**Kick-off: driverless pallet truck, 1,500 kg**

Our dealers' customers run small warehouses and are short of drivers for plain floor-to-floor pallet moves. We will build them a low-lift pallet truck that drives itself: it enters a pallet, lifts it, carries it and sets it down. We plan 300 a year. It sits in the middle of the market, so cost matters, but not above uptime. Dealers' fitters must be able to change wheels and battery with hand tools.

**Load**
- 1,500 kg, centred 600 mm from the pallet's near end.
- Pallets 1,200 x 1,000 mm, entered from the 1,000 mm side. The way in is free from 120 to 380 mm either side of the centreline. The deck's underside is 100 mm above the floor.
- Carry the pallet at least 80 mm higher than it stood. Full lift within 6 s.

**Truck**
- At most 1,800 mm long, no wider than the pallet, and under 2,200 mm high for doors.
- At most 550 kg with battery, for older upper floors.
- Turn within a radius of 1,400 mm.
- At least 20 mm of ground clearance, forks up or down.

**Duty**
- 1.2 m/s laden, 1.5 m/s empty. Short ramps of 3% laden and 5% empty.
- 7 hours of mixed work on a charge, on a 48 V system.
- Dry indoor concrete floors.

**Finding its way**
- No wires or markers in the floor. Goods and people block the view up to 1,700 mm; walls and columns are clear above that.

**People**
- It works among pedestrians, to ISO 3691-4. Laden on the level, it stops within 1.0 m of the brake closing. Its state must be plain from both sides, and staff must be able to stop it and move it by hand control.

**Charger (existing)**
- Sprung brushes, 22 A, meet the truck's left side at 346 and 388 mm above the floor. They reach 80 mm inside its widest point. The truck parks within 10 mm.

---

**Carrying 1,500 kg with a 550 kg truck**

A counterbalanced truck would keep its wheels out of the pallet. With wheels 100 mm behind the fork heel and its own mass centre 600 mm further back, it would have to weigh about 1,500 x 724 / 600 = 1,810 kg. The mass limit rules that out, so the load must stand on rollers inside the forks.

Those rollers cannot steer. Two fixed drive wheels at the nose would drag them sideways in every turn. One steered drive wheel always puts the turning centre on the load axle's line, so I take that, on the centreline 1,103 mm ahead of the rollers with the forks raised. Two sprung castors steady the nose.

The pallet stops 24 mm from the heel wall, so its centre lies 624 mm out. With the forks at 100 mm, where they take the load, the two fork ends carry about 13.3 kN, or 6.6 kN each. That counts the truck's own weight, with its centre estimated 200 mm behind the drive axle. With the load raised, the drive wheel keeps about 6 kN.

**Keeping two forks level inside 85 mm**

The forks must enter below 100 mm, so their tops go down to 85. They are 60 mm deep and keep 25 mm off the floor. One 80 mm roller per fork would carry 6.6 kN against a rating of 450 kg (4.4 kN). A bogie with two rollers brings that to 3.3 kN each. With the forks down, the rollers reach 80 mm and the fork's top plate starts at 79, so the plate has a window over them.

A cylinder in each fork could swing the roller arms. At the pick-up height the thrust is 6.6 kN x 158 mm / 23.5 mm = 44 kN. At 110 bar that takes a 71 mm bore, and there are 54 mm under the top plate. The two sides would also need synchronising.

Instead, one 60 mm cylinder lifts the whole fork frame on rollers in two upright channels. Two levers on the frame run under tracks in the chassis. As the frame rises they turn, and push a rod under each fork that swings its roller arm down by the same angle. Lever and arm are both 160 mm long with 60 mm cranks, so heel and tip rise together.

The cylinder lifts load and frame, about 1,660 kg or 16.3 kN. At 90 bar it gives 2,827 mm² x 9 N/mm² = 25.4 kN. The pump's 4.2 l/min raises it at 25 mm/s, so 115 mm takes 4.6 s. A check valve holds the load.

**Rods that push 44 kN**

Each rod is 20 mm plate of quenched and tempered 42CrMo4. It needs a neck to pass under the rocker shaft when the forks are down. There the section is 36.5 mm deep and 16.75 mm off the line of thrust: 60 MPa of compression plus 166 MPa of bending, against a yield point of at least 650.

Sideways, a 38 x 20 bar 1,007 mm long buckles at about 52 kN (π²EI/L²). That is too close to 44, so a slotted rib near mid-length guides each rod in the lower part of the stroke, where the thrust is high. That leaves about 525 mm free, which takes over three times the thrust. At the top the thrust is only about 12 kN. The 20 mm knee pins work in double shear, at 44,000 / 628 = 70 MPa.

The track rollers press up with 6.6 kN each. They run on hardened, screwed-on strips that can be renewed.

**One wheel that drives, steers and brakes**

Laden on 3%, with 2% rolling resistance, the truck needs 1,997 x 9.81 x 0.05 = 980 N, or 98 N m at the 200 mm wheel. A 1.5 kW servo motor through 21:1 gives 96 N m continuously and 200 at peak, which suits short ramps. At 3,000 rpm it runs at 1.50 m/s.

Turning the wheel on the spot takes about 0.7 x 6 kN x 25 mm = 105 N m. A 400 W motor through a 40:1 gearbox and a 5:1 ring gear gives 200 N m at 90°/s. A crossed roller slewing bearing, 76 kN static, carries the unit under a milled shelf.

At its full 8 N m the spring brake gives 168 N m at the wheel. Laden, that is 0.84 m/s² and a stop in 0.86 m. Empty, it is 0.35 g, and the truck tips forward at about 0.40 g (200 mm over an estimated 500 mm), so I go no stronger. A spring brake's torque can spread by more than that gap, so I set the brake to 7 N m, or 147 N m at the wheel, and it must be tried on the truck both empty and laden: that gives 0.30 g empty, and 1.2² / (2 x 0.736) = 0.98 m laden. A brake 20% weak still stops the load in 0.92 m, but only with the 2% rolling resistance counted; without it, the stop takes 1.2² / (2 x 0.589) = 1.22 m.

Each castor presses with 0.6 kN, and 1.1 kN at the end of its 8 mm travel. Of the empty nose's 3.9 kN, the drive wheel therefore keeps at least 1.7 kN over that travel. Rigid castors could lift it off on a hump.

The motor turns ±100° with its cables. At 180°/m of twist a straight run needs 556 mm, and there are only 517 between the encoder and the top of the electronics plate. The bundle therefore hangs in an open 580 mm loop between two clips.

**Seeing over the goods**

The navigation lidar looks out between 1,879 and 1,922 mm, under the rim of its roof. A single post would need arms for the screen and the lights. Two portal legs 200 mm apart carry the screen on their front and a light bar on each outer face. A slim mast on a bracket in front of the portal's crown lifts the lidar.

Two safety scanners at the front corners and a pressure edge round the base watch for people. A two-channel safety controller reads them and both emergency stops. On a stop it opens the brake's coil leads itself, removes drive torque and drops the main contactor. Optical sensors in the fork tips and a flap at the heel find the pallet.

**Plate, tube and formed sheet for 300 a year**

Stamping dies would not pay at this volume. Chassis and fork frame are mainly laser-cut S355 plate, welded. The faces that set alignment are machined afterwards: the slewing seat, the rocker's seats and the arm pivots. The forks are 6 mm S355MC, bent, with two 12 mm stiffeners each. Guards are bent sheet, and uprights and post are sawn sections.

The front cover and deck are thermoformed ABS. The cover's hand grips are cut through, because a pocket would lock it on the tool. Only the screen housing is injection moulded, since its glass seat needs both faces formed.

Motors, reducers, bearings, castors, hydraulics and sensors are bought.

**Building it and getting back in**

The weldments are machined and coated first. The wheel drive goes in from behind, then castors, steering gearbox and cylinder. The fork frame, with its linkage already fitted, slides in from behind, and its guide rollers are screwed on from inside the uprights. Power pack, motors, electronics and post follow, and the covers come last.

A load roller comes out when two spring pins are knocked from its axle. For the battery, the heel guard comes off first, because it hides the door's lower screws. Then the door comes off, two screws are slackened, and the 28 kg battery draws back 60 mm. Once the screws are out, it is lifted by its grips. The fork cables hang in a slack loop that follows the lift.

**Check against the brief**

- Load of 1,500 kg: met by calculation in rods, rollers and cylinder; the forks and the welded arms need a load test.
- Pallet: met. Forks and pivot bosses lie between 159 and 340 mm from the centreline, and enter at 85 mm. The tips stand 10 mm out of the far end.
- Lift: met, 100 mm above the pick-up height, 4.6 s.
- Size: met, 1,632 x 870 x 1,943 mm.
- Mass: not yet shown. The budget of 497 kg is 53 under the limit; to be weighed.
- Turning radius: met, √(1,251² + 148²) = 1,260 mm.
- Clearance: met on new tyres, 25 mm at both ends of the lift. A drive tyre worn by 4 mm leaves about 20 at the nose, so its wear limit must be fixed at no more than 4 mm.
- Speed: met. Ramps: met on peak torque; motor heating on repeated laden ramps to be tested.
- Stopping: not yet shown. At 7 N m it takes 0.98 m on the level, and a weak brake keeps within 1.0 m only with the help of rolling resistance; to be tried laden. It needs a brake sure to give 6.9 N m, which stops the load in 1.0 m without rolling resistance, but never the 9.3 N m at which the empty truck is estimated to tip. Down a 3% ramp, without that help, it grows to about 1.6 m, or 1.2² / (2 x 0.295) = 2.44 m with a brake 20% weak, so the scanner fields must be set for 2.5 m of braking plus the way run before the brake closes.
- Seven hours: to be tested. 48 V x 44 Ah allows 300 W on average. Rolling laden at 1.2 m/s takes 470 W, so the share of driving has to be worked out, and a larger battery fitted if the average is higher.
- View above 1,700 mm: met ahead and to the sides. The lidar roof's rear leg hides about 50° behind.
- Charger: met. The plates lie 63 mm inside the bumper.
- State, stopping and moving by hand: met, with a light bar on each side, two emergency stops, and deck buttons that drive, lift and steer. Left and right have a button each, which steers only while held; without these two, steering by hand would hang on the touch screen.
- ISO 3691-4: missed in fork-first travel, and the rest is to be assessed. Housing and forks hide part of the scanners' view, and the tip sensors are not safety-rated. It needs safety-rated detection across the forks and a carried pallet, with the speed capped so that the truck stops within what is seen; where the sensors fit has to be worked out, and pallet moves may take longer. The model below doesn't have this yet, and it can't be released before it is in.
- Service with hand tools: met for rollers, castors (four screws each) and battery; the drive wheel is to be tried.
- Cost: not costed; parts and shop hours are still to be priced at 300 a year.

Weak spots still open: the rods have no adjuster, and 0.1 mm of length moves a lowered bogie by about 0.9 mm, so the pivots are reamed from a jig. At the steering's rigid stops, 110°, the cable loop would see 190°/m if it took everything as twist. It takes part as bending, which a life test must confirm, and the loop has to grow to 612 mm to keep within 180°/m there.

design.py (build123d, millimetres) builds the pieces and their assembly, and ends with product, the parts list, where each made piece names the folder of its shop programs. Its other words: bodies: what moves as one, the first standing still; joins: how the copies of a body hold; joints: a tree, each at 0 in the pose drawn; stops: copies that meet at the end of a range; loops: pins that close a linkage; couples: gears, screws, belts and cables; rolls: how it runs on the floor; springs: their two ends; order: each copy with the way it comes from, and how far; show: about six seconds of the product at work; along: threaded on before the wire is fixed; carries: the load of its use; yearly: how many are made in a year; spec: the ratings, loads, sizes and flows of such a product; drives: what moves each axis; tools: tool points with their payload; unit: two parts of one bought reducer or screw; harnesses: wires and cables with their ends, holds and runs, cut to length. Part 1 of 5:

FILE: design.py
"""Autonomous low-lift pallet truck, 1,500 kg. The fork heel is at y = 0, the nose points to -y, and the forks are raised."""
import functools
import math
from typing import NamedTuple

from build123d import *


def sin(degrees):
    return math.sin(math.radians(degrees))


def cos(degrees):
    return math.cos(math.radians(degrees))


def tan(degrees):
    return math.tan(math.radians(degrees))


def ring(d, count, first=0, about=(0, 0)):
    """Points on a pitch circle."""
    return [(about[0] + d / 2 * cos(first + 360 * k / count), about[1] + d / 2 * sin(first + 360 * k / count)) for k in range(count)]


def grid(dx, dy, about=(0, 0)):
    """The corners of a rectangle; two points if one side is nought."""
    return [(about[0] + i * dx / 2, about[1] + j * dy / 2) for i in (SIDES if dx else (0,)) for j in (SIDES if dy else (0,))]


LENGTH, WIDTH, HEIGHT, MASS_KG, PAYLOAD_KG, LOAD_CENTRE = 1632, 870, 1943, 497, 1500, 600
FORK_L, FORK_W, FORK_H, FORK_T, FORK_BEND, FORK_SPAN = 1234, 175, 60, 6, 8, 680
FORK_TOP, STROKE, WHEELBASE, CLEARANCE = 200, 115, 1103, 25
NOSE_Y = FORK_L - LENGTH
FORK_X = (FORK_SPAN - FORK_W) / 2
FORK_UNDER = FORK_TOP - FORK_H
SIDES = (1, -1)

# Housing in plan: a crown, two slants, two corners and two drafted flanks
BODY_X, FRONT_Y, SEAM_Y, SEAM_GAP = 345, -378, -165, 1
CROWN_R, SLANT, CORNER_R, FLANK_DRAFT = 620, 15, 66, 3
COVER_T, RIM_T, SKIRT_T, DECK_T = 4, 4, 4, 3
DECK_OVER = 0.1
COVER_LOW, COVER_LOW_SLOPE = 335, 11
COVER_HIGH, COVER_HIGH_SLOPE = 1090, 15
PANEL_DEPTH, PANEL_LOW, PANEL_BORDER, PANEL_CORNER = 11, 433, 45, 60
STEP_FROM, STEP_TO, TRIM, TRIM_SPLIT, COVER_BLENDS = 205, 255, 3, 290, (6, 6, 5)
RIM_SETBACK, RIM_HIGH, RIM_NARROW, SHOULDER_H, SHOULDER_DROP = 14, 1140, 18, 32, 1
SKIRT_LOW, SKIRT_CHIN = 148, 116
GRIP_Y, GRIP_Z, GRIP_L, GRIP_W = -196, 905, 190, 16
PORT_Y, PORT_Z, PORT_L = -188, 480, 40
COVER_SCREW_Y, COVER_SCREW_Z, SKIRT_SCREW_Z = -185, (625, 1049), (228, 269)
RIM_SCREW_X, RIM_SCREW_Z = 262, 1071
DECK_SLOPE, DECK_LIP, DECK_LIP_IN, DECK_H, DECK_FACET_IN, DECK_BLEND = 18, 12, 4, 38, 54, 12
DECK_NOTCH_W, DECK_NOTCH_L, DECK_NOTCH_R, DECK_REAR = 278, 162, 8, 10
PAD_AT, PAD_TILT, PAD_D, PAD_DRAFT = (294, -66, 39), (10, 16), 58, 35
LIT_BUTTON_X, TOP_BUTTONS, KEYS = (221, 181, -221), [*[(x * s, y) for s in SIDES for x, y in ((180, -62), (222, -48))], (212, -90), (-165, -102)], [(165, -102), (-212, -90)]  # the last two top buttons steer left and right
DECK_SCREWS = [(175 * s, -25) for s in SIDES]
STOP_NUT_H, STOP_BRACKET_W, STOP_BRACKET_T, STOP_BRACKET_BEND = 10, 38, 4, 23
WASHER_T = 1.6  # ISO 7089 M6
PANEL_HOLE = 22.3  # IEC 60947-5-1 mounting hole
CHARGE_Y, CHARGE_Z, CHARGE_L, CHARGE_H, CHARGE_T = -157, 367, 112, 64, 22

# Chassis
BASE_T, BUMPER_T, BUMPER_H, NOSE_FLAT, NOSE_CORNER_Y, BASE_REAR, BUMPER_END = 25, 18, 31, 148, -298, -48, -62
BASE_TOP = CLEARANCE + BASE_T
SIDE_T, SIDE_REAR, TOP_Z, TOP_T, EYE_Y = 25, -60, 1180, 20, -140
INNER_X = BODY_X - SIDE_T
BAY_Y, WHEEL_WELL_D = -295, 216
SHELF_Z, SHELF_T, SHELF_BORE, SHELF_PILOT, SHELF_WAY_D = 288, 25, 165, 3, 30
SHELF_TOP = SHELF_Z + SHELF_T
WELL_X, WELL_T, WELL_FRONT, WELL_REAR = 136, 20, -345, -100
BRACE_T, BRACE_LOW, BRACE_SCREW_Z, SHIM_T = 15, 85, (160, 210, 260), 0.5  # shims are picked to fill the welded gap
BULKHEAD_X, BULKHEAD_T = 150, 8
BULKHEAD_Y = SEAM_Y - BULKHEAD_T
UPRIGHT_X, UPRIGHT_W, UPRIGHT_H, UPRIGHT_T, HEAD_TOP, HEAD_T = 303, 65, 30, 6, 1259, 25
UPRIGHT_Y = SEAM_Y + UPRIGHT_W / 2
HEAD_WINDOW, HEAD_WINDOW_H = (140, 240), 42
TRAY_Z, BATTERY_W, BATTERY_D, BATTERY_H, DOOR_Y, DOOR_T = 750, 290, 170, 340, -45, 4
BATTERY_FOOT_W, BATTERY_FOOT_T, BATTERY_DRAW, BATTERY_WAYS, BATTERY_WAY_D = 30, 4, 60, [(235, 985), (185, 1075)], 25
LUG_T, KICK_LUG_T, LUG_L, LUG_H, STAY_D, BEARER_T = 8, 6, 38.8, 30, 14, 12
KICK_Y, KICK_FLAT, KICK_END, KICK_H, KICK_T, KICK_SCREW_Z = -372, 140, (326, -307), 62, 3, 61
SHIELD_X, SHIELD_REAR, SHIELD_H = 414, -182, 52
SCANNER_X, SCANNER_Y, SCANNER_EARS, GUARD_Z, GUARD_T, GUARD_X = 376, -222, 74, 165, 4, 420
GUARD_SCREWS, CHARGE_SCREWS = [(-145, 198), (-105, 198)], [(-150, CHARGE_Z), (-115, CHARGE_Z)]
CONTACT_L, CONTACT_W, CONTACT_T, CONTACT_GAP, CONTACT_PITCH = 108, 20, 5, 42, 38
POST_WAY_D, CHARGE_SINK_D, CHARGE_SINK = 14.5, 13, 8

# Drive unit and castors
STEER_Y, STEER_RANGE, STEER_STOP, WHEEL_D, WHEEL_W = -250, 100, 110, 200, 70
STEER_AXIS, SHELF_WAYS, SHELF_CLAMPS = (0, STEER_Y), grid(348, 0, (0, -195)), grid(420, 190, (0, -205))
MODULE, GEAR_TEETH, PINION_TEETH, BACKLASH, GEAR_W, PINION_W, PINION_ANGLE = 2.5, 85, 17, 0.1, 22, 26, 45
PINION_AT = ring(MODULE * (GEAR_TEETH + PINION_TEETH), 1, PINION_ANGLE, STEER_AXIS)[0]
SLEW_D, SLEW_OD, SLEW_B, SLEW_PCI, SLEW_PCO, SLEW_HOLES, SLEW_SHOULDER, SPIGOT = 90, 210, 25, 112, 187, 12, 135, 5
SLEW_SINK = 8.6
SLEW_Z, SLEW_SEAT = SHELF_Z + SHELF_PILOT - SLEW_B, SLEW_OD + 0.16
REDUCER_TOP, REDUCER_PILOT, LAYSHAFT_X, HELICAL_RATIO, BEVEL_RATIO, WHEEL_PCD = 240, 60, 60, 3, 7, 70
MOTOR_Z, MOTOR_W, MOTOR_L, MOTOR_PILOT, MOTOR_PCD, ADAPTER_D, STACK_SINK = 320, 110, 170, 95, 130, 146, 14  # 110 servo frame
BRAKE_D, BRAKE_H, BRAKE_PCD, ENCODER_D, ENCODER_H, ENCODER_EARS = 103, 43, 90, 50, 30, 60
GEARBOX_NOSE, GEARBOX_PCD, GEARBOX_H, GEARBOX_RATIO, PINION_BORE, PINION_KEY = 40, 90, 72, 40, 14, 5
SERVO_W, SERVO_L, SERVO_PCD = 60, 125, 70  # 60 servo frame
STOP_R, STOP_D, STOP_Z = 125, 22, 210
STOP_HALF = math.degrees(math.asin(STOP_D / 2 / STOP_R))
ARM_SCREW_Z, CABLE_ARM_TOP, CABLE_ARM_T, CABLE_ARM_W, CABLE_ARM_KNEE = (435, 470), 575, 5, 24, 480
LEDGE_Y, LEDGE_END, LEDGE_TIE_X, LEDGE_CLIP_X = 70, -40, -28, 48
CASTOR_X, CASTOR_Y, CASTOR_H, CASTOR_D, CASTOR_TRAIL, CASTOR_HOLES, CASTOR_PLATE_T = 252, -225, 150, 75, 20, (86, 60), 20
# Each castor bears 0.6 kN as drawn and 1.1 kN after its 8 mm of travel, so the drive wheel keeps 1.7 kN or more of the empty nose's 3.9 kN. A shim comes out for each 2 mm that the tyre wears.
CASTOR_PIVOT, CASTOR_SWING, CASTOR_WHEEL_X, CASTOR_ROOM, CASTOR_SHIMS, CASTOR_SHIM_T = (0, -28, -108), 9.5, 18, 150, 2, 2
CASTOR_SPRING_AT, CASTOR_SPRING_D, CASTOR_SPRING_L = (0, -52, -55), 28, 56
CASTOR_PLATE_Z = CASTOR_H + CASTOR_SHIMS * CASTOR_SHIM_T

# Under 1,500 kg each bogie carries 6.6 kN. Each rod is pushed with 44 kN where the lowest pallet is picked up, and 12 kN at the top; both its pins are in double shear.
# Fork frame and lift linkage
HEEL_T, HEEL_TOP, HEEL_SHOULDER, HEEL_NECK, HEEL_WAYS, HEEL_WAY_D = 20, 740, 600, 295, grid(626, 0, (0, 168)), 18
HEEL_GUARD_Y, HEEL_GUARD_T, HEEL_GUARD_LAP, HEEL_GUARD_SCREWS = -35, 3, 15, [(x, -HEEL_T / 2) for x in (-250, 0, 250)]
TIP_L, TIP_W, TIP_T, TIP_BEND, TIP_H, TIP_Z, TIP_DROOP, TIP_SENSOR_X, TIP_RECESS = 80, 140, 8, 12, 32, -29.5, 6, 39, 3
STIFFENER_X, STIFFENER_T, STIFFENER_L, STIFFENER_TAPER = 26, 12, 660, 160
WINDOW_Y, WINDOW_L, WINDOW_W = 795, 176, 90
ROLLER_D, ROLLER_W, ROLLER_PITCH, ROLLER_SHIM, BOGIE_X, BOGIE_T, BOGIE_RISE, BOGIE_ROCK = 80, 60, 112, 1.2, 31.5, 8, 5, 10
ARM_L, CRANK_R, CRANK_LEAD, PIVOT_DROP, CHEEK_X, CHEEK_T, CRANK_PLATE_X, CRANK_PLATE_T = 160, 60, 12, 28, 40, 10, 71, 8
PIVOT_D, PIVOT_SEAT, CRANK_PIN_D, PIN_D, HUB_D, HUB_BORE, HUB_FROM, HUB_TO = 25, 32, 22, 20, 42, 26, -81, 55.5
SADDLE_DROP, SADDLE_R = 5, 26
RUN, PRESS = 0.05, 0.05  # play of a pin in its bush, and interference of a pressed end
SPRING_PIN_D, LEVER_PIN_L, COLLAR_PIN_L, LOCK_PIN_D, LOCK_PIN_L = 6, 50, 30, 4, 32  # ISO 8752
CIRCLIP_END, CIRCLIP_Z, CIRCLIP_W, CIRCLIP_GROOVE = 5, 3.4, 1.3, {20: 19, 22: 21}  # DIN 471
ROD_X, ROD_T, ROD_H, ROD_NECK, ROD_BELLY, ELBOW_EYE, KNEE_EYE = 182, 20, 38, 1.5, 35, 21, 15  # with the forks down, belly and knee keep the ground clearance
RIB_Y, RIB_T, RIB_PLAY, RIB_LEAD = 370, 10, 1, 4
ROCKER_Y, ROCKER_Z, ROCKER_D, ROCKER_FLOAT, LEVER_X, LEVER_T, LEVER_HUB, LEVER_EYE = -56, 195, 30, 1, 161, 20, 27, 22
WEB_X, WEB_T, BRIDGE_AT, BRIDGE_D, BRIDGE_SINK = 203, 15, (-58, 29), 32, 3
BRACKET_X = (LEVER_X - ROCKER_FLOAT - LEVER_T, WEB_X + WEB_T + ROCKER_FLOAT)
PIVOT_Z, BOGIE_Z = FORK_TOP - PIVOT_DROP, ROLLER_D / 2 + BOGIE_RISE
ARM_ANGLE = math.degrees(math.asin((PIVOT_Z - BOGIE_Z) / ARM_L))
BOGIE_Y = STEER_Y + WHEELBASE
PIVOT_Y = BOGIE_Y + ARM_L * cos(ARM_ANGLE)
CRANK = (-CRANK_R * cos(CRANK_LEAD), -CRANK_R * sin(CRANK_LEAD))
ROD_L = math.hypot(PIVOT_Y - ROCKER_Y, PIVOT_Z - ROCKER_Z)
CARRIAGE_X, CARRIAGE_T, GUIDE_Z, GUIDE_D, GUIDE_W, GUIDE_SHOULDER, GUIDE_STUB = 272, 15, (470, 694), 52.5, 20, 4, 25
SIDE_ROLLER_D, SIDE_ROLLER_W, SIDE_ROLLER_PIN, SIDE_ROLLER_OUT = 16, 10, 6, 2.7
KEEPER_W, KEEPER_T, KEEPER_SCREWS, KEEPER_EDGE, FINGER_GAP = 56, 15, [(52, 0), (84, 0)], 15, 28
KEEPER_SHIM_T = 2  # picked from 0.5 to 4, to bring the side rollers within 0.3 of the welded uprights
KEEPER_X = CARRIAGE_X - KEEPER_SHIM_T - KEEPER_T
TRACK_X, TRACK_Z, TRACK_PLAY, TRACK_JAW = WELL_X + 1, ROCKER_Z - ARM_L * sin(ARM_ANGLE), 0.8, -140
STRIP_L, STRIP_T, STRIP_SCREWS = 132, 11.5, (10, 30)
STRIP_SEAT = TRACK_Z + GUIDE_D / 2 + STRIP_T
CYLINDER_Y, CYLINDER_BORE, CYLINDER_HOLES, CYLINDER_L, LIFT_PAD_Z, LIFT_PAD_T, LIFT_PAD_W, GUSSET_T = -72, 60, (88, 46), 205, 650, 20, 90, 12
CONDUIT_D, CONDUIT_T, CONDUIT_Y, CONDUIT_L = 14, 1, 90, 950
FLAP_Y, FLAP_Z, FLAP_W, FLAP_L, FLAP_T, FLAP_OUT, FLAP_SWING, FLAP_SPRING, FLAP_SWITCH = 10, 350, 50, 135, 2, 24, 8, 45, 75
PALLET_SWITCH_Y = FLAP_OUT - FLAP_T - 1  # the switch is surely on for the last 10 of the flap's 19 mm
SPRING_Z, SPRING_D, SPRING_WIRE, SPRING_POCKET, SPRING_L, SPRING_FREE = 306.5, 13, 1, 10, 37.3, 46

# Post
LEG_X, LEG_W, LEG_D, TUBE_T, LEG_FRONT, FOOT_T, CROWN_TOP, CROWN_CHAMFER = 100, 50, 60, 4, -236, 10, 1635, 35
LEG_Y, LEG_Z = LEG_FRONT + LEG_D / 2, TOP_Z + FOOT_T
MITRE = 22.5
LEG_L = CROWN_TOP - CROWN_CHAMFER - LEG_W / 2 * tan(MITRE) - LEG_Z
KNEE_L = CROWN_CHAMFER * math.sqrt(2) - LEG_W * tan(MITRE)
CROWN_L = 2 * (LEG_X - KNEE_L * cos(45))
FOOT_SCREWS, AERIALS = [*grid(90, 0, (0, -220)), *grid(220, 0, (0, -138))], grid(60, 0, (0, -150))
BAR_Z, BAR_L, BAR_W, BAR_H, BAR_SCREWS, BAR_LEAD = 1402, 355, 38, 14, (24, 374), -130
HANGER_W, HANGER_FRONT, HANGER_LOW, HANGER_TOP, HANGER_T, HANGER_CAP_T = 140, -322, 1410, 1649, 4, 8
HANGER_HOLES = [(HANGER_FRONT + 22, z) for z in (1475, 1500, 1525)]
MAST_Y, MAST_W, MAST_D, MAST_FOOT_T, MAST_SCREWS, VENT_Z = -275, 80, 40, 5, grid(116, 64, (0, -279)), (48, 130)
MAST_Z = HANGER_TOP + MAST_FOOT_T
SEAT_Z, SEAT_W, SEAT_H, SEAT_T, SEAT_FRONT, SEAT_REAR = 1822, 144, 54, 4, -335, -212
LIDAR_Y, LIDAR_H, LIDAR_STUDS, LIDAR_Z = -278, 48, (88, 80), SEAT_Z + SEAT_T + 4.7
ROOF_W, ROOF_FRONT, ROOF_H, ROOF_T, ROOF_LEG, ROOF_SCREWS = 94, -324, 21, 4, 74, grid(48, 0, (0, SEAT_Z + 24))
LAMP_Y, LAMP_Z, LAMP_W, LAMP_H, LAMP_TILT = -305, 1463, 116, 78, 12
POD_Y, POD_Z, POD_W, POD_H, POD_R, POD_T, POD_TILT, POD_DRAFT = -314, 1212, 268, 215, 24, 3, 5, 1
GLASS_W, GLASS_H, GLASS_T, GLASS_LEDGE, SCREEN_W, SCREEN_H, SCREEN_DEPTH = 244, 190, 2, 7, 217, 136, 30  # 10.1 inch
POD_SCREW_Z = (1215, 1275)

# Electrics: (x, z) of each unit's middle, and its width, height and depth
PLATE_SPACER, PLATE_T, PLATE_W, PLATE_LOW, PLATE_HIGH, PLATE_TAB = 55, 4, 590, 740, 1055, (150, 1080)
PLATE_Y = BULKHEAD_Y - PLATE_SPACER - PLATE_T
PLATE_SCREWS = grid(570, 290, (0, 897))
PLATE_UNITS = {"Traction drive": ((180, 975), (130, 90, 40)), "Steering drive": ((105, 810), (110, 70, 35)), "Converter": ((215, 810), (90, 70, 35)),
               "Navigation computer": ((-110, 975), (110, 90, 55)), "Safety controller": ((-240, 975), (90, 90, 45))}
BULKHEAD_UNITS = {"Charging contactor": ((203, 358), (50, 50, 45)), "Battery fuses": ((203, 456), (30, 96, 45)), "Main contactor": ((203, 554), (50, 50, 45)),
                  "Drive fuses": ((203, 652), (30, 96, 45)), "Minus bar": ((245, 560), (20, 144, 20))}
STUD_PITCH, STUD_SEAT, LINK_L, LINK_W, LINK_T, RING_T, POST_L = 24, 2, 47, 16, 3, 1, 40
BOARD_AT, BOARD_W, BOARD_H, BOARD_T, BOARD_SPACER = (-150, 825), 220, 100, 1.6, 8
BOARD_SCREWS = [(x, y) for x in (-105, -35, 35, 105) for y in (-45, 45)]
DECK_INPUTS = ["START", "PAUSE", "RESET", "FORWARD", "BACK", "RAISE", "LOWER", "TURN_LEFT", "TURN_RIGHT", "MANUAL"]
CHASSIS_INPUTS = ["STEER_LEFT", "STEER_RIGHT", "LIFT_LOW", "LIFT_HIGH"]
FORK_INPUTS = ["TIP_1", "TIP_2", "TIP_3", "TIP_4", "PALLET"]
SOCKETS = {  # of the I/O board: middle, and the net of each pin
    "J1": ((22, -42), ["+24V", "GND"]),
    "J2": ((-12, 42), ["V_SENSE", *DECK_INPUTS, "BUTTON_LAMPS", "V_LOAD", "SOUNDER"]),
    "J3": ((80, 42), ["V_LOAD", "GND", "V_LOAD", "SPOT", "V_LOAD", "BAR_LEFT", "V_LOAD", "BAR_RIGHT"]),
    "J4": ((-62, -42), [net for signal in CHASSIS_INPUTS for net in ("V_SENSE", "GND", signal)]),
    "J5": ((-18, -42), ["V_SAFE", "PUMP", "V_SAFE", "VALVE", "V_LOAD", "CHARGE"]),
    "J6": ((70, -42), [net for signal in FORK_INPUTS for net in ("V_SENSE", "GND", signal)]),
    "J7": ((21, 42), ["V_COMPUTER", "GND", "CAN_H", "CAN_L"]),
    "J8": ((-75, 42), ["V_SAFETY", "GND", "CAN_H", "CAN_L", "V_SAFE"]),
    "J9": ((3, -42), ["V_DRIVES", "GND", "CAN_H", "CAN_L"])}
PACK_X, PACK_Z, PACK_SCREWS = -235, 510, (142, 36)
SOUNDER_AT, TIE_H, TIE_FLOOR, TIE_SCREW_X, CLIP_WALL, CLIP_LEGS, CLIP_SCREW_X = (-240, 1112), 5, 2, 10, 2.3, 1.8, {12: 13.5, 15: 14.5}
CLIP_SPACER_AT, CLIP_SPACER, CLIP_SPACER_STUD, CLIP_SLOPE, STEER_LOOP = (16, 1002), 70, 8, 25, 580


X, Y, Z = Vector(1, 0, 0), Vector(0, 1, 0), Vector(0, 0, 1)
ON = (Align.CENTER, Align.CENTER, Align.MIN)
UNDER = (Align.CENTER, Align.CENTER, Align.MAX)
PITCH = {3: 0.5, 4: 0.7, 5: 0.8, 6: 1, 8: 1.25, 10: 1.5, 12: 1.75}  # ISO 261 coarse
CLEAR = {3: 3.4, 4: 4.5, 5: 5.5, 6: 6.6, 8: 9, 10: 11, 12: 13.5}  # ISO 273 medium


def both(half):
    """A symmetric outline from the corners of its right half."""
    return [*half, *[(-p[0], *p[1:]) for p in reversed(half)]]


def facing(at, way):
    return Plane(origin=at, z_dir=way).location


class Drilling(NamedTuple):
    """A machined hole: its mouth, direction, diameter and full depth."""
    at: tuple
    along: Vector
    d: float
    depth: float
    blind: bool = False
    pitch: float = 0
    reamed: bool = False
    sink: float = 0


def tapped(at, along, d, depth, blind=False, pitch=0):
    return Drilling(at, along, d, depth, blind, pitch or PITCH[d])


def through(points, thickness, d, **kind):
    """Holes from the top face of a plate that lies on z = 0."""
    return [Drilling((x, y, thickness), -Z, d, thickness, **kind) for x, y in points]


def tapped_through(points, thickness, d, pitch=0):
    return through(points, thickness, d, pitch=pitch or PITCH[d])


def outline(corners, plane=Plane.XY):
    """A sketch through corners (u, v) or (u, v, fillet radius)."""
    with BuildSketch(plane) as sketch:
        with BuildLine():
            Polyline([c[:2] for c in corners], close=True)
        make_face()
        for c in corners:
            if len(c) > 2 and c[2]:
                fillet(sketch.vertices().sort_by_distance((c[0], c[1], 0))[0], c[2])
    face = sketch.sketch.face()
    return face if face.normal_at().dot(plane.z_dir) > 0 else -face


def turned(corners):
    """The half section (radius, z) of a round piece, for revolve."""
    return outline(corners, Plane.XZ)


def folded(path, thickness, radius, plane=Plane.XY):
    """The section of a bent sheet: one face follows path, and the metal lies to its left."""
    points = [Vector(*p) for p in path]
    ways = [(b - a).normalized() for a, b in zip(points, points[1:])]
    near, far = [], []
    for p, before, after in zip(points, [ways[0], *ways], [*ways, ways[-1]]):
        turn = before.cross(after).Z
        q = p + Z.cross(before + after) * (thickness / (1 + before.dot(after)))
        radii = (0, 0) if abs(turn) < 1e-6 else (radius + thickness, radius) if turn > 0 else (radius, radius + thickness)
        near.append((p.X, p.Y, radii[0]))
        far.append((q.X, q.Y, radii[1]))
    return outline(near + far[::-1], plane)


def hull(*eyes):
    """A sketch of round eyes (centre, radius), listed counter-clockwise, joined by their outer tangents."""
    sides = list(zip(eyes, eyes[1:] + eyes[:1]))
    normals = [math.degrees(math.atan2(b[1] - a[1], b[0] - a[0]) - math.acos((ra - rb) / math.dist(a, b))) for (a, ra), (b, rb) in sides]
    on = lambda eye, angle: ring(2 * eye[1], 1, angle, eye[0])[0]
    with BuildSketch() as sketch:
        with BuildLine():
            for (first, second), enter, leave in zip(sides, normals, normals[1:] + normals[:1]):
                Line(on(first, enter), on(second, enter))
                ThreePointArc(on(second, enter), on(second, enter + (leave - enter) % 360 / 2), on(second, leave))
        make_face()
    return sketch.sketch


def lever(a, ra, b, rb):
    return hull((a, ra), (b, rb))


def drill(holes):
    """Cuts machined holes into the part being built; a blind thread is drilled three pitches deeper."""
    cutters = []
    for h in holes:
        r, core = h.d / 2, (h.d - h.pitch) / 2
        mouth = [(0, -1), (h.sink / 2, -1), (h.sink / 2, 0), (r, h.sink / 2 - r)] if h.sink else [(0, -0.01), (r, -0.01)]
        floor = h.depth + 3 * h.pitch
        end = [(r, h.depth + 0.01), (0, h.depth + 0.01)] if not h.blind else [(r, h.depth), *([(core, h.depth), (core, floor)] if h.pitch else []), (0, floor)]
        cutters.append(facing(h.at, h.along) * Solid.revolve(turned(mouth + end), 360, Axis.Z))
    add(cutters, mode=Mode.SUBTRACT)


def pierce(points, d, plane=Plane.XY, reach=60):
    """Plain clearance holes, square to a plane."""
    with Locations(plane), Locations(*points):
        Cylinder(d / 2, 2 * reach, mode=Mode.SUBTRACT)


def block(xs, ys, zs, radius=0, along=Axis.Z, mode=Mode.ADD):
    """A box between limits, with the edges along one axis rounded."""
    low, high = zip(*map(sorted, (xs, ys, zs)))
    box = Solid.make_box(*(b - a for a, b in zip(low, high)), Plane(origin=low))
    add(box.fillet(radius, box.edges().filter_by(along)) if radius else box, mode=mode)


def boss(at, way, d, length, mode=Mode.ADD):
    add(Solid.make_cylinder(d / 2, length, Plane(origin=at, z_dir=way)), mode=mode)


def bore(at, way, d, length):
    boss(at, way, d, length, Mode.SUBTRACT)


def level(z):
    return Pos(0, 0, z)


def side(x):
    """Stands a plate that is drawn in (y, z) at x."""
    return Plane.YZ.offset(x).location


def front(y):
    """Stands a plate that is drawn in (x, z) at y, its top face toward the nose."""
    return Plane.XZ.offset(-y).location


# ---------------------------------------------------------------- cable holds

class Tie(NamedTuple):
    """A tie mount or a clip: what it is screwed to, where, its face's normal, the way of the bundle, and the bundle's diameter."""
    host: str
    seat: tuple
    out: Vector
    along: Vector
    bundle: float

    def place(self):
        return Plane(origin=self.seat, x_dir=self.along, z_dir=self.out).location


def on_plate(x, z, along, bundle):
    return Tie("Electronics plate-1", (x, PLATE_Y, z), -Y, along, bundle)


def on_bulkhead(x, z, bundle):
    return Tie("Power bulkhead-1" if x > 0 else "Pump bulkhead-1", (x, BULKHEAD_Y, z), -Y, Z, bundle)


def under_battery(x, y, bundle):
    return Tie("Battery shelf-1", (x, y, TRAY_Z), -Z, X, bundle)


def on_heel(x, z, along, bundle):
    return Tie("Heel wall-1", (x, -HEEL_T, z), -Y, along, bundle)


def over_castor(hand, bundle):
    return Tie(f"Castor plate-{hand + 1}", (SIDES[hand] * CASTOR_X, -195, CASTOR_PLATE_Z + CASTOR_PLATE_T), Z, X * SIDES[hand], bundle)


def on_ledge(x, y, along, bundle):
    return Tie("Cable arm-1", (x, STEER_Y + y, CABLE_ARM_TOP), Z, along, bundle)


def on_spacer(bundle):
    (x, z), along = CLIP_SPACER_AT, -(X * cos(CLIP_SLOPE) + Z * sin(CLIP_SLOPE))
    return Tie("Clip spacer-1", tuple(Vector(x, PLATE_Y - CLIP_SPACER, z) + Y.cross(along) * CLIP_SCREW_X[bundle]), -Y, along, bundle)


TIES = {
    "p1": on_bulkhead(307, 510, 9), "p2": on_bulkhead(307, 615, 14), "p3": on_bulkhead(307, 710, 17), "p4": on_bulkhead(255, 860, 13), "p5": on_bulkhead(245, 920, 13),
    "p6": on_plate(283, 860, Z, 13), "p7": on_plate(228, 900, X, 8), "u1": under_battery(110, -203, 8), "u2": under_battery(0, -203, 8), "u3": under_battery(-110, -203, 8),
    "c1": on_plate(-278, 830, Z, 11), "c2": on_plate(-180, 752, X, 13), "c3": on_plate(-95, 752, X, 15), "c4": under_battery(80, -172, 14), "c5": on_plate(185, 751, X, 7),
    "r1": on_bulkhead(162, 620, 13), "r2": on_bulkhead(162, 440, 11), "r3": over_castor(0, 9), "l1": on_bulkhead(-162, 630, 9), "l2": on_bulkhead(-164, 420, 8), "l3": over_castor(1, 8),
    "s1": Tie("Power bulkhead-1", (161, SEAM_Y, 605), Y, Z, 10), "d1": on_plate(-180, 1000, Z, 10), "d2": on_plate(-20, 1044, X, 7), "d3": on_plate(90, 1044, X, 7),
    "t0": on_plate(50, 940, Z, 6), "t1": on_plate(90, 1068, X, 9), "t2": on_plate(-25, 1068, X, 13), "t3": on_plate(-138, 1068, X, 13),
    "h1": on_plate(-42, 960, Z, 10), "h2": Tie("Hanger cheek-2", (HANGER_T - HANGER_W / 2, -262, 1565), X, Z, 9),
    "e1": on_heel(295, 225, (2 * Z - X).normalized(), 7), "e2": on_heel(-295, 225, (2 * Z + X).normalized(), 7), "e3": on_heel(190, 276, X, 7),
    "f1": on_heel(70, 245, X, 7), "f2": on_heel(-60, 245, X, 9), "f3": on_heel(-215, 330, (2 * Z + X).normalized(), 7), "f4": on_heel(-115, 480, Z, 11),
    "arm": on_ledge(LEDGE_TIE_X, LEDGE_Y + TIE_SCREW_X / 2, -Y, 15)}
CLIPS = {  # steel clips anchor the runs that twist or flex
    "Motor clip": {"m1": on_spacer(15), "m2": on_ledge(LEDGE_CLIP_X, LEDGE_Y, Y, 15)},
    "Loop clip": {"f5": on_heel(-210, 600, Z, 12), "f6": Tie("Pump bulkhead-1", (-210, SEAM_Y, 560), Y, Z, 12)}}
CLIP_SCREWS = [(clip.host, clip.place() * Pos(0, CLIP_SCREW_X[clip.bundle])) for clips in CLIPS.values() for clip in clips.values()]


def tie_holes(host, frame, thickness, blind=False):
    """The tapped holes for the tie mounts and clips on a plate that stands at frame."""
    seats = [(tie.place() * Pos(TIE_SCREW_X), 4) for tie in TIES.values() if tie.host == host] + [(place, 5) for on, place in CLIP_SCREWS if on == host]
    mouths = [(Plane(frame.inverse() * place), d) for place, d in seats]
    return [tapped(tuple(mouth.origin), -mouth.z_dir, d, 2 * d if blind else thickness, blind) for mouth, d in mouths]


# ---------------------------------------------------------------- covers

def plan(setback=0, inset=0):
    """Right half of the housing's plan: the crown's middle and end, the corner's centre, and the flank's end."""
    slant, flank = Vector(sin(SLANT), -cos(SLANT)), Vector(cos(FLANK_DRAFT), -sin(FLANK_DRAFT))
    hub = Vector(0, FRONT_Y + setback + CROWN_R)
    a, b = hub.dot(slant) + CROWN_R - CORNER_R, Vector(BODY_X, SEAM_Y).dot(flank) - CORNER_R
    corner = Vector(a * flank.Y - b * slant.Y, b * slant.X - a * flank.X) / slant.cross(flank).Z
    return hub - Y * (CROWN_R - inset), hub + slant * (CROWN_R - inset), corner, Vector(BODY_X, SEAM_Y) - flank * inset


def station(stretch, value, side=1, setback=0):
    """A point of the plan and its outward normal: by angle on the crown and corner, by x on the slant, by y on the flank."""
    middle, crown_end, corner, _ = plan(setback)
    angle = {"slant": SLANT, "flank": 90 - FLANK_DRAFT}.get(stretch, value)
    out = Vector(sin(angle), -cos(angle))
    point = {"crown": middle + (Y + out) * CROWN_R,
             "slant": Vector(value, crown_end.Y + (value - crown_end.X) * tan(SLANT)),
             "corner": corner + out * CORNER_R,
             "flank": Vector(BODY_X + (value - SEAM_Y) * tan(FLANK_DRAFT), value)}[stretch]
    return Vector(side * point.X, point.Y), Vector(side * out.X, out.Y)


def stretches(rear=SEAM_Y - SEAM_GAP):
    """The stations of each smooth stretch of the plan, from the left seam round the nose to the right one."""
    crown_x = plan()[1].X
    step = [("slant", crown_x + (STEP_TO - crown_x) * k / 12) for k in range(13)]
    corner = [("corner", SLANT + (90 - FLANK_DRAFT - SLANT) * k / 8) for k in range(9)]
    half = [step, [step[-1], corner[0]], corner, [corner[-1], ("flank", rear)]]
    crown = [("crown", SLANT * k / 4, 1) for k in range(-4, 5)]
    return [*[[(*s, -1) for s in run[::-1]] for run in half[::-1]], crown, *[[(*s, 1) for s in run] for run in half]]


def ease(x, start, end):
    t = min(max((abs(x) - start) / (end - start), 0), 1)
    return t * t * (3 - 2 * t)


def rim_top(p):
    return RIM_HIGH + (p.Y - SEAM_Y) * tan(DECK_SLOPE)


def cover_top(p):
    """The stepped seam between cover and rim."""
    step = ease(p.X, STEP_FROM, STEP_TO)
    return (1 - step) * (rim_top(p) - RIM_NARROW) + step * (COVER_HIGH + (p.Y - SEAM_Y) * tan(COVER_HIGH_SLOPE))


def cover_bottom(p):
    return COVER_LOW + (p.Y - SEAM_Y) * tan(COVER_LOW_SLOPE)


def cover_profile(where):
    """Outer and inner line of the cover's upright section before trimming: lower end, foot of the sunk panel, its floor, shoulder, top."""
    p, out = station(*where)
    top = p + out * (station(*where, RIM_SETBACK)[0] - p).dot(out)
    sunk = (1 - ease(p.X, STEP_FROM, STEP_TO)) * PANEL_DEPTH / RIM_SETBACK
    round_off = min(max((abs(p.X) - plan()[1].X) / (STEP_TO - plan()[1].X), 0), 1) ** 3
    floor = p + (top - p) * sunk
    shoulder, edge = floor + Z * (cover_top(top) - SHOULDER_H * (1 - sunk)), top + Z * cover_top(top)
    outer = [p + Z * (cover_bottom(p) - TRIM), p + Z * (PANEL_LOW + PANEL_CORNER * round_off), floor + Z * (PANEL_LOW + PANEL_BORDER + PANEL_CORNER / 2 * round_off),
             shoulder, edge + (edge - shoulder).normalized() * TRIM]
    return outer, [q - out * COVER_T - Z * SHOULDER_DROP * (k > 2) for k, q in enumerate(outer)]


def blended(line):
    """The edges of one line of the cover's section, with its three creases rounded."""
    edges, start = [], line[0]
    for before, corner, after, leg in zip(line, line[1:], line[2:], COVER_BLENDS):
        enter, leave = (corner + (p - corner).normalized() * leg for p in (before, after))
        edges += [Edge.make_line(start, enter), Edge.make_bezier(enter, corner, leave)]
        start = leave
    return edges + [Edge.make_line(start, line[-1])]


def rim_edges(p):
    return cover_top(p) + SEAM_GAP / 2, rim_top(p)


def skirt_edges(p):
    return SKIRT_CHIN + (SKIRT_LOW - SKIRT_CHIN) * ease(p.X, plan()[1].X, STEP_TO), cover_bottom(p) - SEAM_GAP


def band_section(where, setback, thickness, edges):
    p, out = station(*where, setback)
    low, high = edges(p)
    return Face(Wire.make_polygon([p + Z * low, p + Z * high, p - out * thickness + Z * high, p - out * thickness + Z * low]))


def on_skin(stretch, value, side, z, setback=0):
    """The place of a screw head on the housing: z outward, y up."""
    p, out = station(stretch, value, side, setback)
    return Plane(origin=p + Z * z, x_dir=Z.cross(out), z_dir=out)


COVER_SEATS = [on_skin("flank", COVER_SCREW_Y, s, z) for s in SIDES for z in COVER_SCREW_Z]
SKIRT_SEATS = [on_skin("flank", COVER_SCREW_Y, s, z) for s in SIDES for z in SKIRT_SCREW_Z]
RIM_SEATS = [on_skin("slant", RIM_SCREW_X, s, RIM_SCREW_Z, RIM_SETBACK) for s in SIDES]
COVER_HOLES = [Drilling(tuple(seat.origin), -seat.z_dir, CLEAR[6], COVER_T) for seat in COVER_SEATS]
CHARGE_NOTCH = (CHARGE_Y - CHARGE_L / 2 - 3.5, CHARGE_Z + CHARGE_H / 2 + 2)


def cover_trims():
    """What the router takes off the cover: (x, z) outlines from the front, and (y, z) outlines from each flank."""
    top = lambda x: cover_top(station("slant", x, 1, RIM_SETBACK)[0]) - SEAM_GAP / 2
    bottom = lambda x: cover_bottom(station("slant", x)[0])
    knee, high, low = plan()[1].X / 2, COVER_HIGH + 35, COVER_LOW - 70
    front = [both([(knee, top(knee), 1750), (STEP_FROM + 8, top(STEP_FROM), 10), (STEP_TO - 12, top(STEP_TO) - 1.2, 10), (TRIM_SPLIT + 10, top(TRIM_SPLIT + 10), 10), (TRIM_SPLIT + 10, high)]),
             both([(knee, bottom(knee), 2500), (TRIM_SPLIT + 10, bottom(TRIM_SPLIT + 10), 10), (TRIM_SPLIT + 10, low)])]
    ends = [Vector(BODY_X, y) for y in (FRONT_Y, SEAM_Y + 20)]
    flank = [[*[(p.Y, cover_top(p) - SEAM_GAP / 2) for p in ends], *[(p.Y, high) for p in ends[::-1]]], [*[(p.Y, cover_bottom(p)) for p in ends], *[(p.Y, low) for p in ends[::-1]]]]
    return front, flank


def flank_plane(side):
    """The (y, z) plane of one flank's cuts; the shell lies on its other flank for them."""
    return Plane(Pos(side * TRIM_SPLIT, -300) * Rot(0, 0, side * FLANK_DRAFT) * Pos(0, 300) * Plane.YZ.location)


def make_front_cover():
    with BuildPart() as cover:
        for run in stretches():
            loft([Face(Wire([*blended(outer), *blended(inner), *[Edge.make_line(outer[k], inner[k]) for k in (0, -1)]])) for outer, inner in map(cover_profile, run)])
        front, flank = cover_trims()
        for corners in front:
            extrude(outline(corners, Plane.XZ), -NOSE_Y, mode=Mode.SUBTRACT)
        for s in SIDES:
            for corners in flank:
                extrude(outline(corners, flank_plane(s)), s * BODY_X, mode=Mode.SUBTRACT)
            with BuildSketch(flank_plane(s)), Locations((GRIP_Y, GRIP_Z)):  # hand grip, cut through because a pocket would lock the forming tool
                SlotOverall(GRIP_L, GRIP_W, rotation=90)
            extrude(amount=s * BODY_X, mode=Mode.SUBTRACT)
        with BuildSketch(flank_plane(1)):  # service port and the notch for the charging block
            with Locations((PORT_Y, PORT_Z)):
                SlotOverall(PORT_L, GRIP_W, rotation=90)
            with Locations(CHARGE_NOTCH):
                RectangleRounded(CHARGE_L, 2 * CHARGE_H, GRIP_W / 2, align=(Align.MIN, Align.MAX))
        extrude(amount=BODY_X, mode=Mode.SUBTRACT)
        drill(COVER_HOLES)
    return cover.part


def make_rim():
    with BuildPart() as rim:
        for run in stretches():
            loft([band_section(where, RIM_SETBACK, RIM_T, rim_edges) for where in run])
        for seat in RIM_SEATS:
            pierce([(0, 0)], CLEAR[6], seat, 10)
    return rim.part


def make_skirt():
    with BuildPart() as skirt:
        for run in stretches():
            loft([band_section(where, 0, SKIRT_T, skirt_edges) for where in run])
        for seat in SKIRT_SEATS:
            pierce([(0, 0)], CLEAR[6], seat, 10)
    return skirt.part


DECK = Pos(0, SEAM_Y, RIM_HIGH + 0.5) * Rot(DECK_SLOPE, 0, 0)
DECK_SETBACK = SEAM_Y - FRONT_Y - (SEAM_Y - FRONT_Y - RIM_SETBACK) / cos(DECK_SLOPE)
FACET = math.degrees(math.atan2(DECK_H - DECK_LIP, DECK_FACET_IN - DECK_LIP_IN))
STOP_SEATS = [Pos(s * PAD_AT[0], *PAD_AT[1:]) * Rot(PAD_TILT[0], s * PAD_TILT[1], 0) for s in SIDES]


def facet_seat(x):
    """The place of a button in the middle of the deck's front facet."""
    inset = (DECK_LIP_IN + DECK_FACET_IN) / 2
    p, out = station("slant", abs(x) + inset * sin(SLANT), math.copysign(1, x), DECK_SETBACK)
    return Plane(origin=p - Y * SEAM_Y - out * inset + Z * (DECK_LIP + DECK_H) / 2, x_dir=Z.cross(out), z_dir=out * sin(FACET) + Z * cos(FACET)).location


LIT_SEATS = [facet_seat(x) for x in LIT_BUTTON_X]
BUTTON_SEATS, KEY_SEATS = ([Pos(x, y, DECK_H) for x, y in points] for points in (TOP_BUTTONS, KEYS))
DECK_HOLES = [*[Drilling(tuple(seat.position), -Plane(seat).z_dir, PANEL_HOLE, DECK_T) for seat in STOP_SEATS + LIT_SEATS + BUTTON_SEATS + KEY_SEATS],
              *[Drilling((x, y, DECK_H), -Z, CLEAR[6], DECK_T) for x, y in DECK_SCREWS]]


def deck_section(inset, z, rear):
    def on(*where):
        p, out = station(*where, DECK_SETBACK)
        return p - Y * SEAM_Y - out * inset + Z * z

    flank_end = lambda s: on("flank", SEAM_Y + rear - inset * sin(FLANK_DRAFT), s)
    corner = (SLANT, 50, 90 - FLANK_DRAFT)
    edges = [Edge.make_three_point_arc(*[on("crown", a, 1) for a in (-SLANT, 0, SLANT)]), Edge.make_line(flank_end(1), flank_end(-1))]
    for s in SIDES:
        edges += [Edge.make_line(on("crown", SLANT, s), on("corner", SLANT, s)), Edge.make_three_point_arc(*[on("corner", a, s) for a in corner]),
                  Edge.make_line(on("corner", corner[-1], s), flank_end(s))]
    return Face(Wire(edges))


def deck_body(wall, below, rear):
    """The deck's outer body, or with a wall the room inside it: a steep lip, a facet, a flat top, and a pad for each stop button."""
    lip = math.degrees(math.atan2(DECK_LIP, DECK_LIP_IN))
    knee = wall / cos((lip - FACET) / 2)
    rows = [(wall / sin(lip) - below / tan(lip), -below), (DECK_LIP_IN + knee * sin((lip + FACET) / 2), DECK_LIP - knee * cos((lip + FACET) / 2)),
            (DECK_FACET_IN + wall * tan(FACET / 2), DECK_H - wall)]
    pad_r, pad_h = PAD_D / 2 - wall * tan(45 - PAD_DRAFT / 2), 21
    with BuildPart() as body:
        loft([deck_section(inset, z, rear) for inset, z in rows], ruled=True)
        fillet([e for e in body.edges().filter_by(Plane.XY) if e.center().Z > 1 and e.center().Y < rear - 1], DECK_BLEND - wall)
        pad = Solid.revolve(turned([(0, -wall), (pad_r, -wall, 7 - wall), (pad_r + (pad_h - wall) * tan(PAD_DRAFT), -pad_h), (0, -pad_h - 12)]), 360, Axis.Z)
        add([seat * pad for seat in STOP_SEATS])
    return body.part


def make_deck():
    with BuildPart() as deck:
        add(deck_body(0, 0, DECK_REAR + 10))
        add(deck_body(DECK_T, 5, DECK_REAR + 20), mode=Mode.SUBTRACT)
        block((-WIDTH / 2, WIDTH / 2), (-SEAM_GAP, 50), (-10, 100), mode=Mode.SUBTRACT)
        block((-DECK_NOTCH_W / 2, DECK_NOTCH_W / 2), (-DECK_NOTCH_L, 50), (-10, 100), DECK_NOTCH_R, mode=Mode.SUBTRACT)  # room for the screen and the portal
        drill(DECK_HOLES)
    return deck.part


# ---------------------------------------------------------------- chassis

def base_half(inset):
    """Right half of the bumper's outline, or of one inside it."""
    slope = (NOSE_CORNER_Y - NOSE_Y) / (WIDTH / 2 - NOSE_FLAT)
    angle = math.degrees(math.atan(slope))
    return [(NOSE_FLAT - inset * tan(angle / 2), NOSE_Y + inset, 100 - inset), (WIDTH / 2 - inset, NOSE_CORNER_Y + inset * tan(45 - angle / 2), 60 - inset)]


KICK_WAY = (Vector(*KICK_END) - Vector(KICK_FLAT, KICK_Y)).normalized()
KICK_SEATS = [Plane(origin=(0, KICK_Y, KICK_SCREW_Z), x_dir=X, z_dir=-Y),
              *[Plane(origin=(s * (KICK_END[0] - 30 * KICK_WAY.X), KICK_END[1] - 30 * KICK_WAY.Y, KICK_SCREW_Z), x_dir=(KICK_WAY.X, s * KICK_WAY.Y), z_dir=(s * KICK_WAY.Y, -KICK_WAY.X)) for s in SIDES]]
SCANNER_SCREWS = [p for s in SIDES for p in grid(0, SCANNER_EARS, (s * SCANNER_X, SCANNER_Y))]
BASE_HOLES = [tapped((x, y, BASE_T), -Z, 5, 10, True) for x, y in SCANNER_SCREWS]


def make_base_plate():
    with BuildPart() as plate:
        extrude(outline(both([*base_half(BUMPER_T), (WIDTH / 2 - BUMPER_T, BASE_REAR, 12), (INNER_X, BASE_REAR), (INNER_X, BAY_Y, 30)])), BASE_T)
        pierce([STEER_AXIS], WHEEL_WELL_D)
        pierce(grid(2 * CASTOR_X, 0, (0, CASTOR_Y)), CASTOR_ROOM)
        drill(BASE_HOLES)
    return plate.part


SIDE_HOLES = [*tapped_through(GUARD_SCREWS, SIDE_T, 8), *tapped_through(CHARGE_SCREWS, SIDE_T, 6), tapped((EYE_Y, TOP_Z, SIDE_T / 2), -Y, 12, 24, True)]


def make_side_plate():
    with BuildPart() as plate:
        extrude(outline([(SEAM_Y, BASE_TOP), (SIDE_REAR, BASE_TOP), (SIDE_REAR, TOP_Z, 10), (SEAM_Y, TOP_Z)]), SIDE_T)
        drill(SIDE_HOLES)
    return plate.part


SLEW_SCREWS = ring(SLEW_PCO, SLEW_HOLES, 180 / SLEW_HOLES, STEER_AXIS)
GEARBOX_SCREWS = ring(GEARBOX_PCD, 4, 0, PINION_AT)
CYLINDER_SCREWS = grid(*CYLINDER_HOLES, (0, CYLINDER_Y))
SHELF_HOLES = through(SHELF_CLAMPS, SHELF_T, CLEAR[6])
SHELF_TAPS = [*tapped_through(SLEW_SCREWS, SHELF_T, 8), *tapped_through(CYLINDER_SCREWS, SHELF_T, 10), *[tapped((x, y, SHELF_T), -Z, 6, 12, True) for x, y in GEARBOX_SCREWS]]


def make_drive_shelf():
    with BuildPart() as shelf:
        extrude(outline(both([(85, FRONT_Y + 9, 100), (INNER_X, -306, 40), (INNER_X, SIDE_REAR), (90, SIDE_REAR, 15), (65, -32, 10)])), SHELF_T)
        pierce([STEER_AXIS], SHELF_BORE)
        pierce([STEER_AXIS], SLEW_SEAT, reach=SHELF_PILOT)  # pilot of the slewing bearing
        pierce([PINION_AT], GEARBOX_NOSE)
        pierce(SHELF_WAYS, SHELF_WAY_D)
        drill(SHELF_HOLES + SHELF_TAPS)
    return shelf.part


TRACK_END, TRACK_CORNER = ROCKER_Y - ARM_L - GUIDE_D / 2 - 4, 12


def make_well_plate():
    """Wall of the wheel well; the rocker's roller runs in its slot, under the track strip."""
    low = TRACK_Z - GUIDE_D / 2 - TRACK_PLAY
    with BuildPart() as plate:
        extrude(outline([(WELL_FRONT, BASE_TOP), (BAY_Y, BASE_TOP), (BAY_Y, CLEARANCE), (TRACK_JAW, CLEARANCE), (TRACK_JAW, low, 4), (TRACK_END, low, TRACK_CORNER),
                         (TRACK_END, STRIP_SEAT, TRACK_CORNER), (WELL_REAR, STRIP_SEAT), (WELL_REAR, SHELF_Z), (WELL_FRONT, SHELF_Z)]), WELL_T)
        drill(WELL_HOLES + STRIP_TAPS)
    return plate.part


LIMIT_AT = (STEER_Y + (STOP_R + 6) * cos((STEER_RANGE + STEER_STOP) / 2 + STOP_HALF), STOP_Z + 10)
BRACE_X, BRACE_SCREWS = WELL_X - SHIM_T, [(WELL_REAR - BRACE_T / 2, z) for z in BRACE_SCREW_Z]
WELL_HOLES = tapped_through([LIMIT_AT], WELL_T, 12, 1) + through(BRACE_SCREWS, WELL_T, CLEAR[6])
BRACE_HOLES = [tapped((s * BRACE_X, z, BRACE_T / 2), X * -s, 6, 12, True) for s in SIDES for z in BRACE_SCREW_Z]
STRIP_TAPS = [tapped((WELL_REAR - run, STRIP_SEAT, WELL_T / 2), Y, 6, 12, True) for run in STRIP_SCREWS]

STRIP_HOLES = [Drilling((0, -STRIP_T / 2, run), Y, CLEAR[6], STRIP_T, sink=13.44) for run in STRIP_SCREWS]
CASTOR_PLATE_HOLES = tapped_through(grid(*CASTOR_HOLES), CASTOR_PLATE_T, 8) + tie_holes("Castor plate-1", Pos(CASTOR_X, CASTOR_Y, CASTOR_PLATE_Z), CASTOR_PLATE_T)


def make_track_strip():
    """The hardened, renewable face that the track roller bears on."""
    with BuildPart() as strip:
        Box(WELL_T, STRIP_T, STRIP_L, align=ON)
        drill(STRIP_HOLES)
    return strip.part


def make_well_brace():
    """Ties the walls of the wheel well together once the drive is in, and shuts the steering gears off from the linkage."""
    with BuildPart() as brace:
        block((-BRACE_X, BRACE_X), (BRACE_LOW, SHELF_Z - 6), (0, BRACE_T))
        drill(BRACE_HOLES)
    return brace.part


def make_castor_plate():
    """Its inner rear corner is cut away for the rocker."""
    inner, outer = WELL_X + WELL_T - CASTOR_X, INNER_X - CASTOR_X
    with BuildPart() as plate:
        extrude(outline([(inner, -60), (outer, -60), (outer, 90), (20, 90), (-10, 60), (inner, 60)]), CASTOR_PLATE_T)
        drill(CASTOR_PLATE_HOLES)
    return plate.part


def make_castor_shim():
    """Slotted, so that it draws out once the castor's screws are slack."""
    w, depth = CASTOR_HOLES[0] / 2 + 12, CASTOR_HOLES[1] / 2 + 12
    with BuildPart() as shim:
        block((-w, w), (-depth, depth), (0, CASTOR_SHIM_T), 3)
        with BuildSketch(), Locations(*grid(CASTOR_HOLES[0], 0, (0, CASTOR_HOLES[1] / 2))):
            SlotCenterToCenter(2 * CASTOR_HOLES[1], CLEAR[8], rotation=90)
        extrude(amount=CASTOR_SHIM_T, mode=Mode.SUBTRACT)
    return shim.part


def ears(unit):
    """The two screws of a unit, above and below its case."""
    at, (_, h, _) = unit
    return grid(0, h + 12, at)


def bulkhead_holes(side):
    own = [*tapped_through([p for unit in BULKHEAD_UNITS.values() for p in ears(unit)], BULKHEAD_T, 4), *tapped_through(LIFT_SWITCHES, BULKHEAD_T, 12, 1)] if side > 0 else \
        [*tapped_through(grid(*PACK_SCREWS, (PACK_X, PACK_Z)), BULKHEAD_T, 8), *tapped_through(grid(62, 0, SOUNDER_AT), BULKHEAD_T, 4)]
    ties = tie_holes("Power bulkhead-1" if side > 0 else "Pump bulkhead-1", front(SEAM_Y), BULKHEAD_T)
    return own + ties + tapped_through([p for p in PLATE_SCREWS if p[0] * side > 0], BULKHEAD_T, 6)


SWITCH_LEAD = 16  # the round corners of the stud keepers come into range at the ends of the stroke; screwing a switch in trips it sooner
LIFT_SWITCHES = [(KEEPER_X + KEEPER_T / 2, z) for z in (GUIDE_Z[0] - STROKE - SWITCH_LEAD, GUIDE_Z[1] + SWITCH_LEAD)]


def bulkhead(side):
    top = TOP_Z - TOP_T
    with BuildPart() as plate:
        extrude(outline([(side * x, z) for x, z in ((BULKHEAD_X, SHELF_TOP), (INNER_X, SHELF_TOP), (INNER_X, top - 6), (INNER_X - 6, top), (BULKHEAD_X, top))]), BULKHEAD_T)
        if side > 0:
            pierce(BATTERY_WAYS, BATTERY_WAY_D)
        drill(bulkhead_holes(side))
    return plate.part


def make_power_bulkhead():
    return bulkhead(1)


def make_pump_bulkhead():
    return bulkhead(-1)


UPRIGHT_CAP_T = 4
UPRIGHT_L = HEAD_TOP - UPRIGHT_CAP_T - SHELF_TOP


def make_upright():
    w, t = UPRIGHT_W / 2, UPRIGHT_T
    with BuildPart() as channel:
        extrude(outline(both([(w, 0), (w, UPRIGHT_H), (w - t, UPRIGHT_H), (w - t, t)])), UPRIGHT_L)
    return channel.part


def make_upright_cap():
    with BuildPart() as cap:
        block((-UPRIGHT_W / 2, UPRIGHT_W / 2), (0, UPRIGHT_H), (0, UPRIGHT_CAP_T), 2)
    return cap.part


def make_cross_head():
    (near, far), high = HEAD_WINDOW, TOP_Z + HEAD_WINDOW_H
    with BuildPart() as plate:
        extrude(outline(both([(near, TOP_Z), (near, high, 13), (far, high, 13), (far, TOP_Z), (UPRIGHT_X - 8, TOP_Z), (UPRIGHT_X - 8, HEAD_TOP - UPRIGHT_CAP_T, 6)])), HEAD_T)
    return plate.part


DOOR_SCREW_X = 110
DOOR_EDGE_HOLES = [tapped((s * DOOR_SCREW_X, DOOR_Y, TOP_T / 2), -Y, 6, 12, True) for s in SIDES]
BATTERY_SCREWS = grid(BATTERY_W + BATTERY_FOOT_W, 0, (0, DOOR_Y - 18))
TRAY_HOLES = DOOR_EDGE_HOLES + tapped_through(BATTERY_SCREWS, TOP_T, 8) + tie_holes("Battery shelf-1", level(TRAY_Z), TOP_T, blind=True)


def make_battery_shelf():
    notch = SEAM_Y + UPRIGHT_W + 0.5
    with BuildPart() as shelf:
        extrude(outline(both([(BULKHEAD_X - 1, DOOR_Y - BATTERY_D, 8), (BULKHEAD_X - 1, SEAM_Y), (UPRIGHT_X - UPRIGHT_H - 1, SEAM_Y), (UPRIGHT_X - UPRIGHT_H - 1, notch), (INNER_X, notch), (INNER_X, DOOR_Y, 3)])), TOP_T)
        pierce([(0, CYLINDER_Y)], 26)  # a key reaches the ram's screw here
        drill(TRAY_HOLES)
    return shelf.part
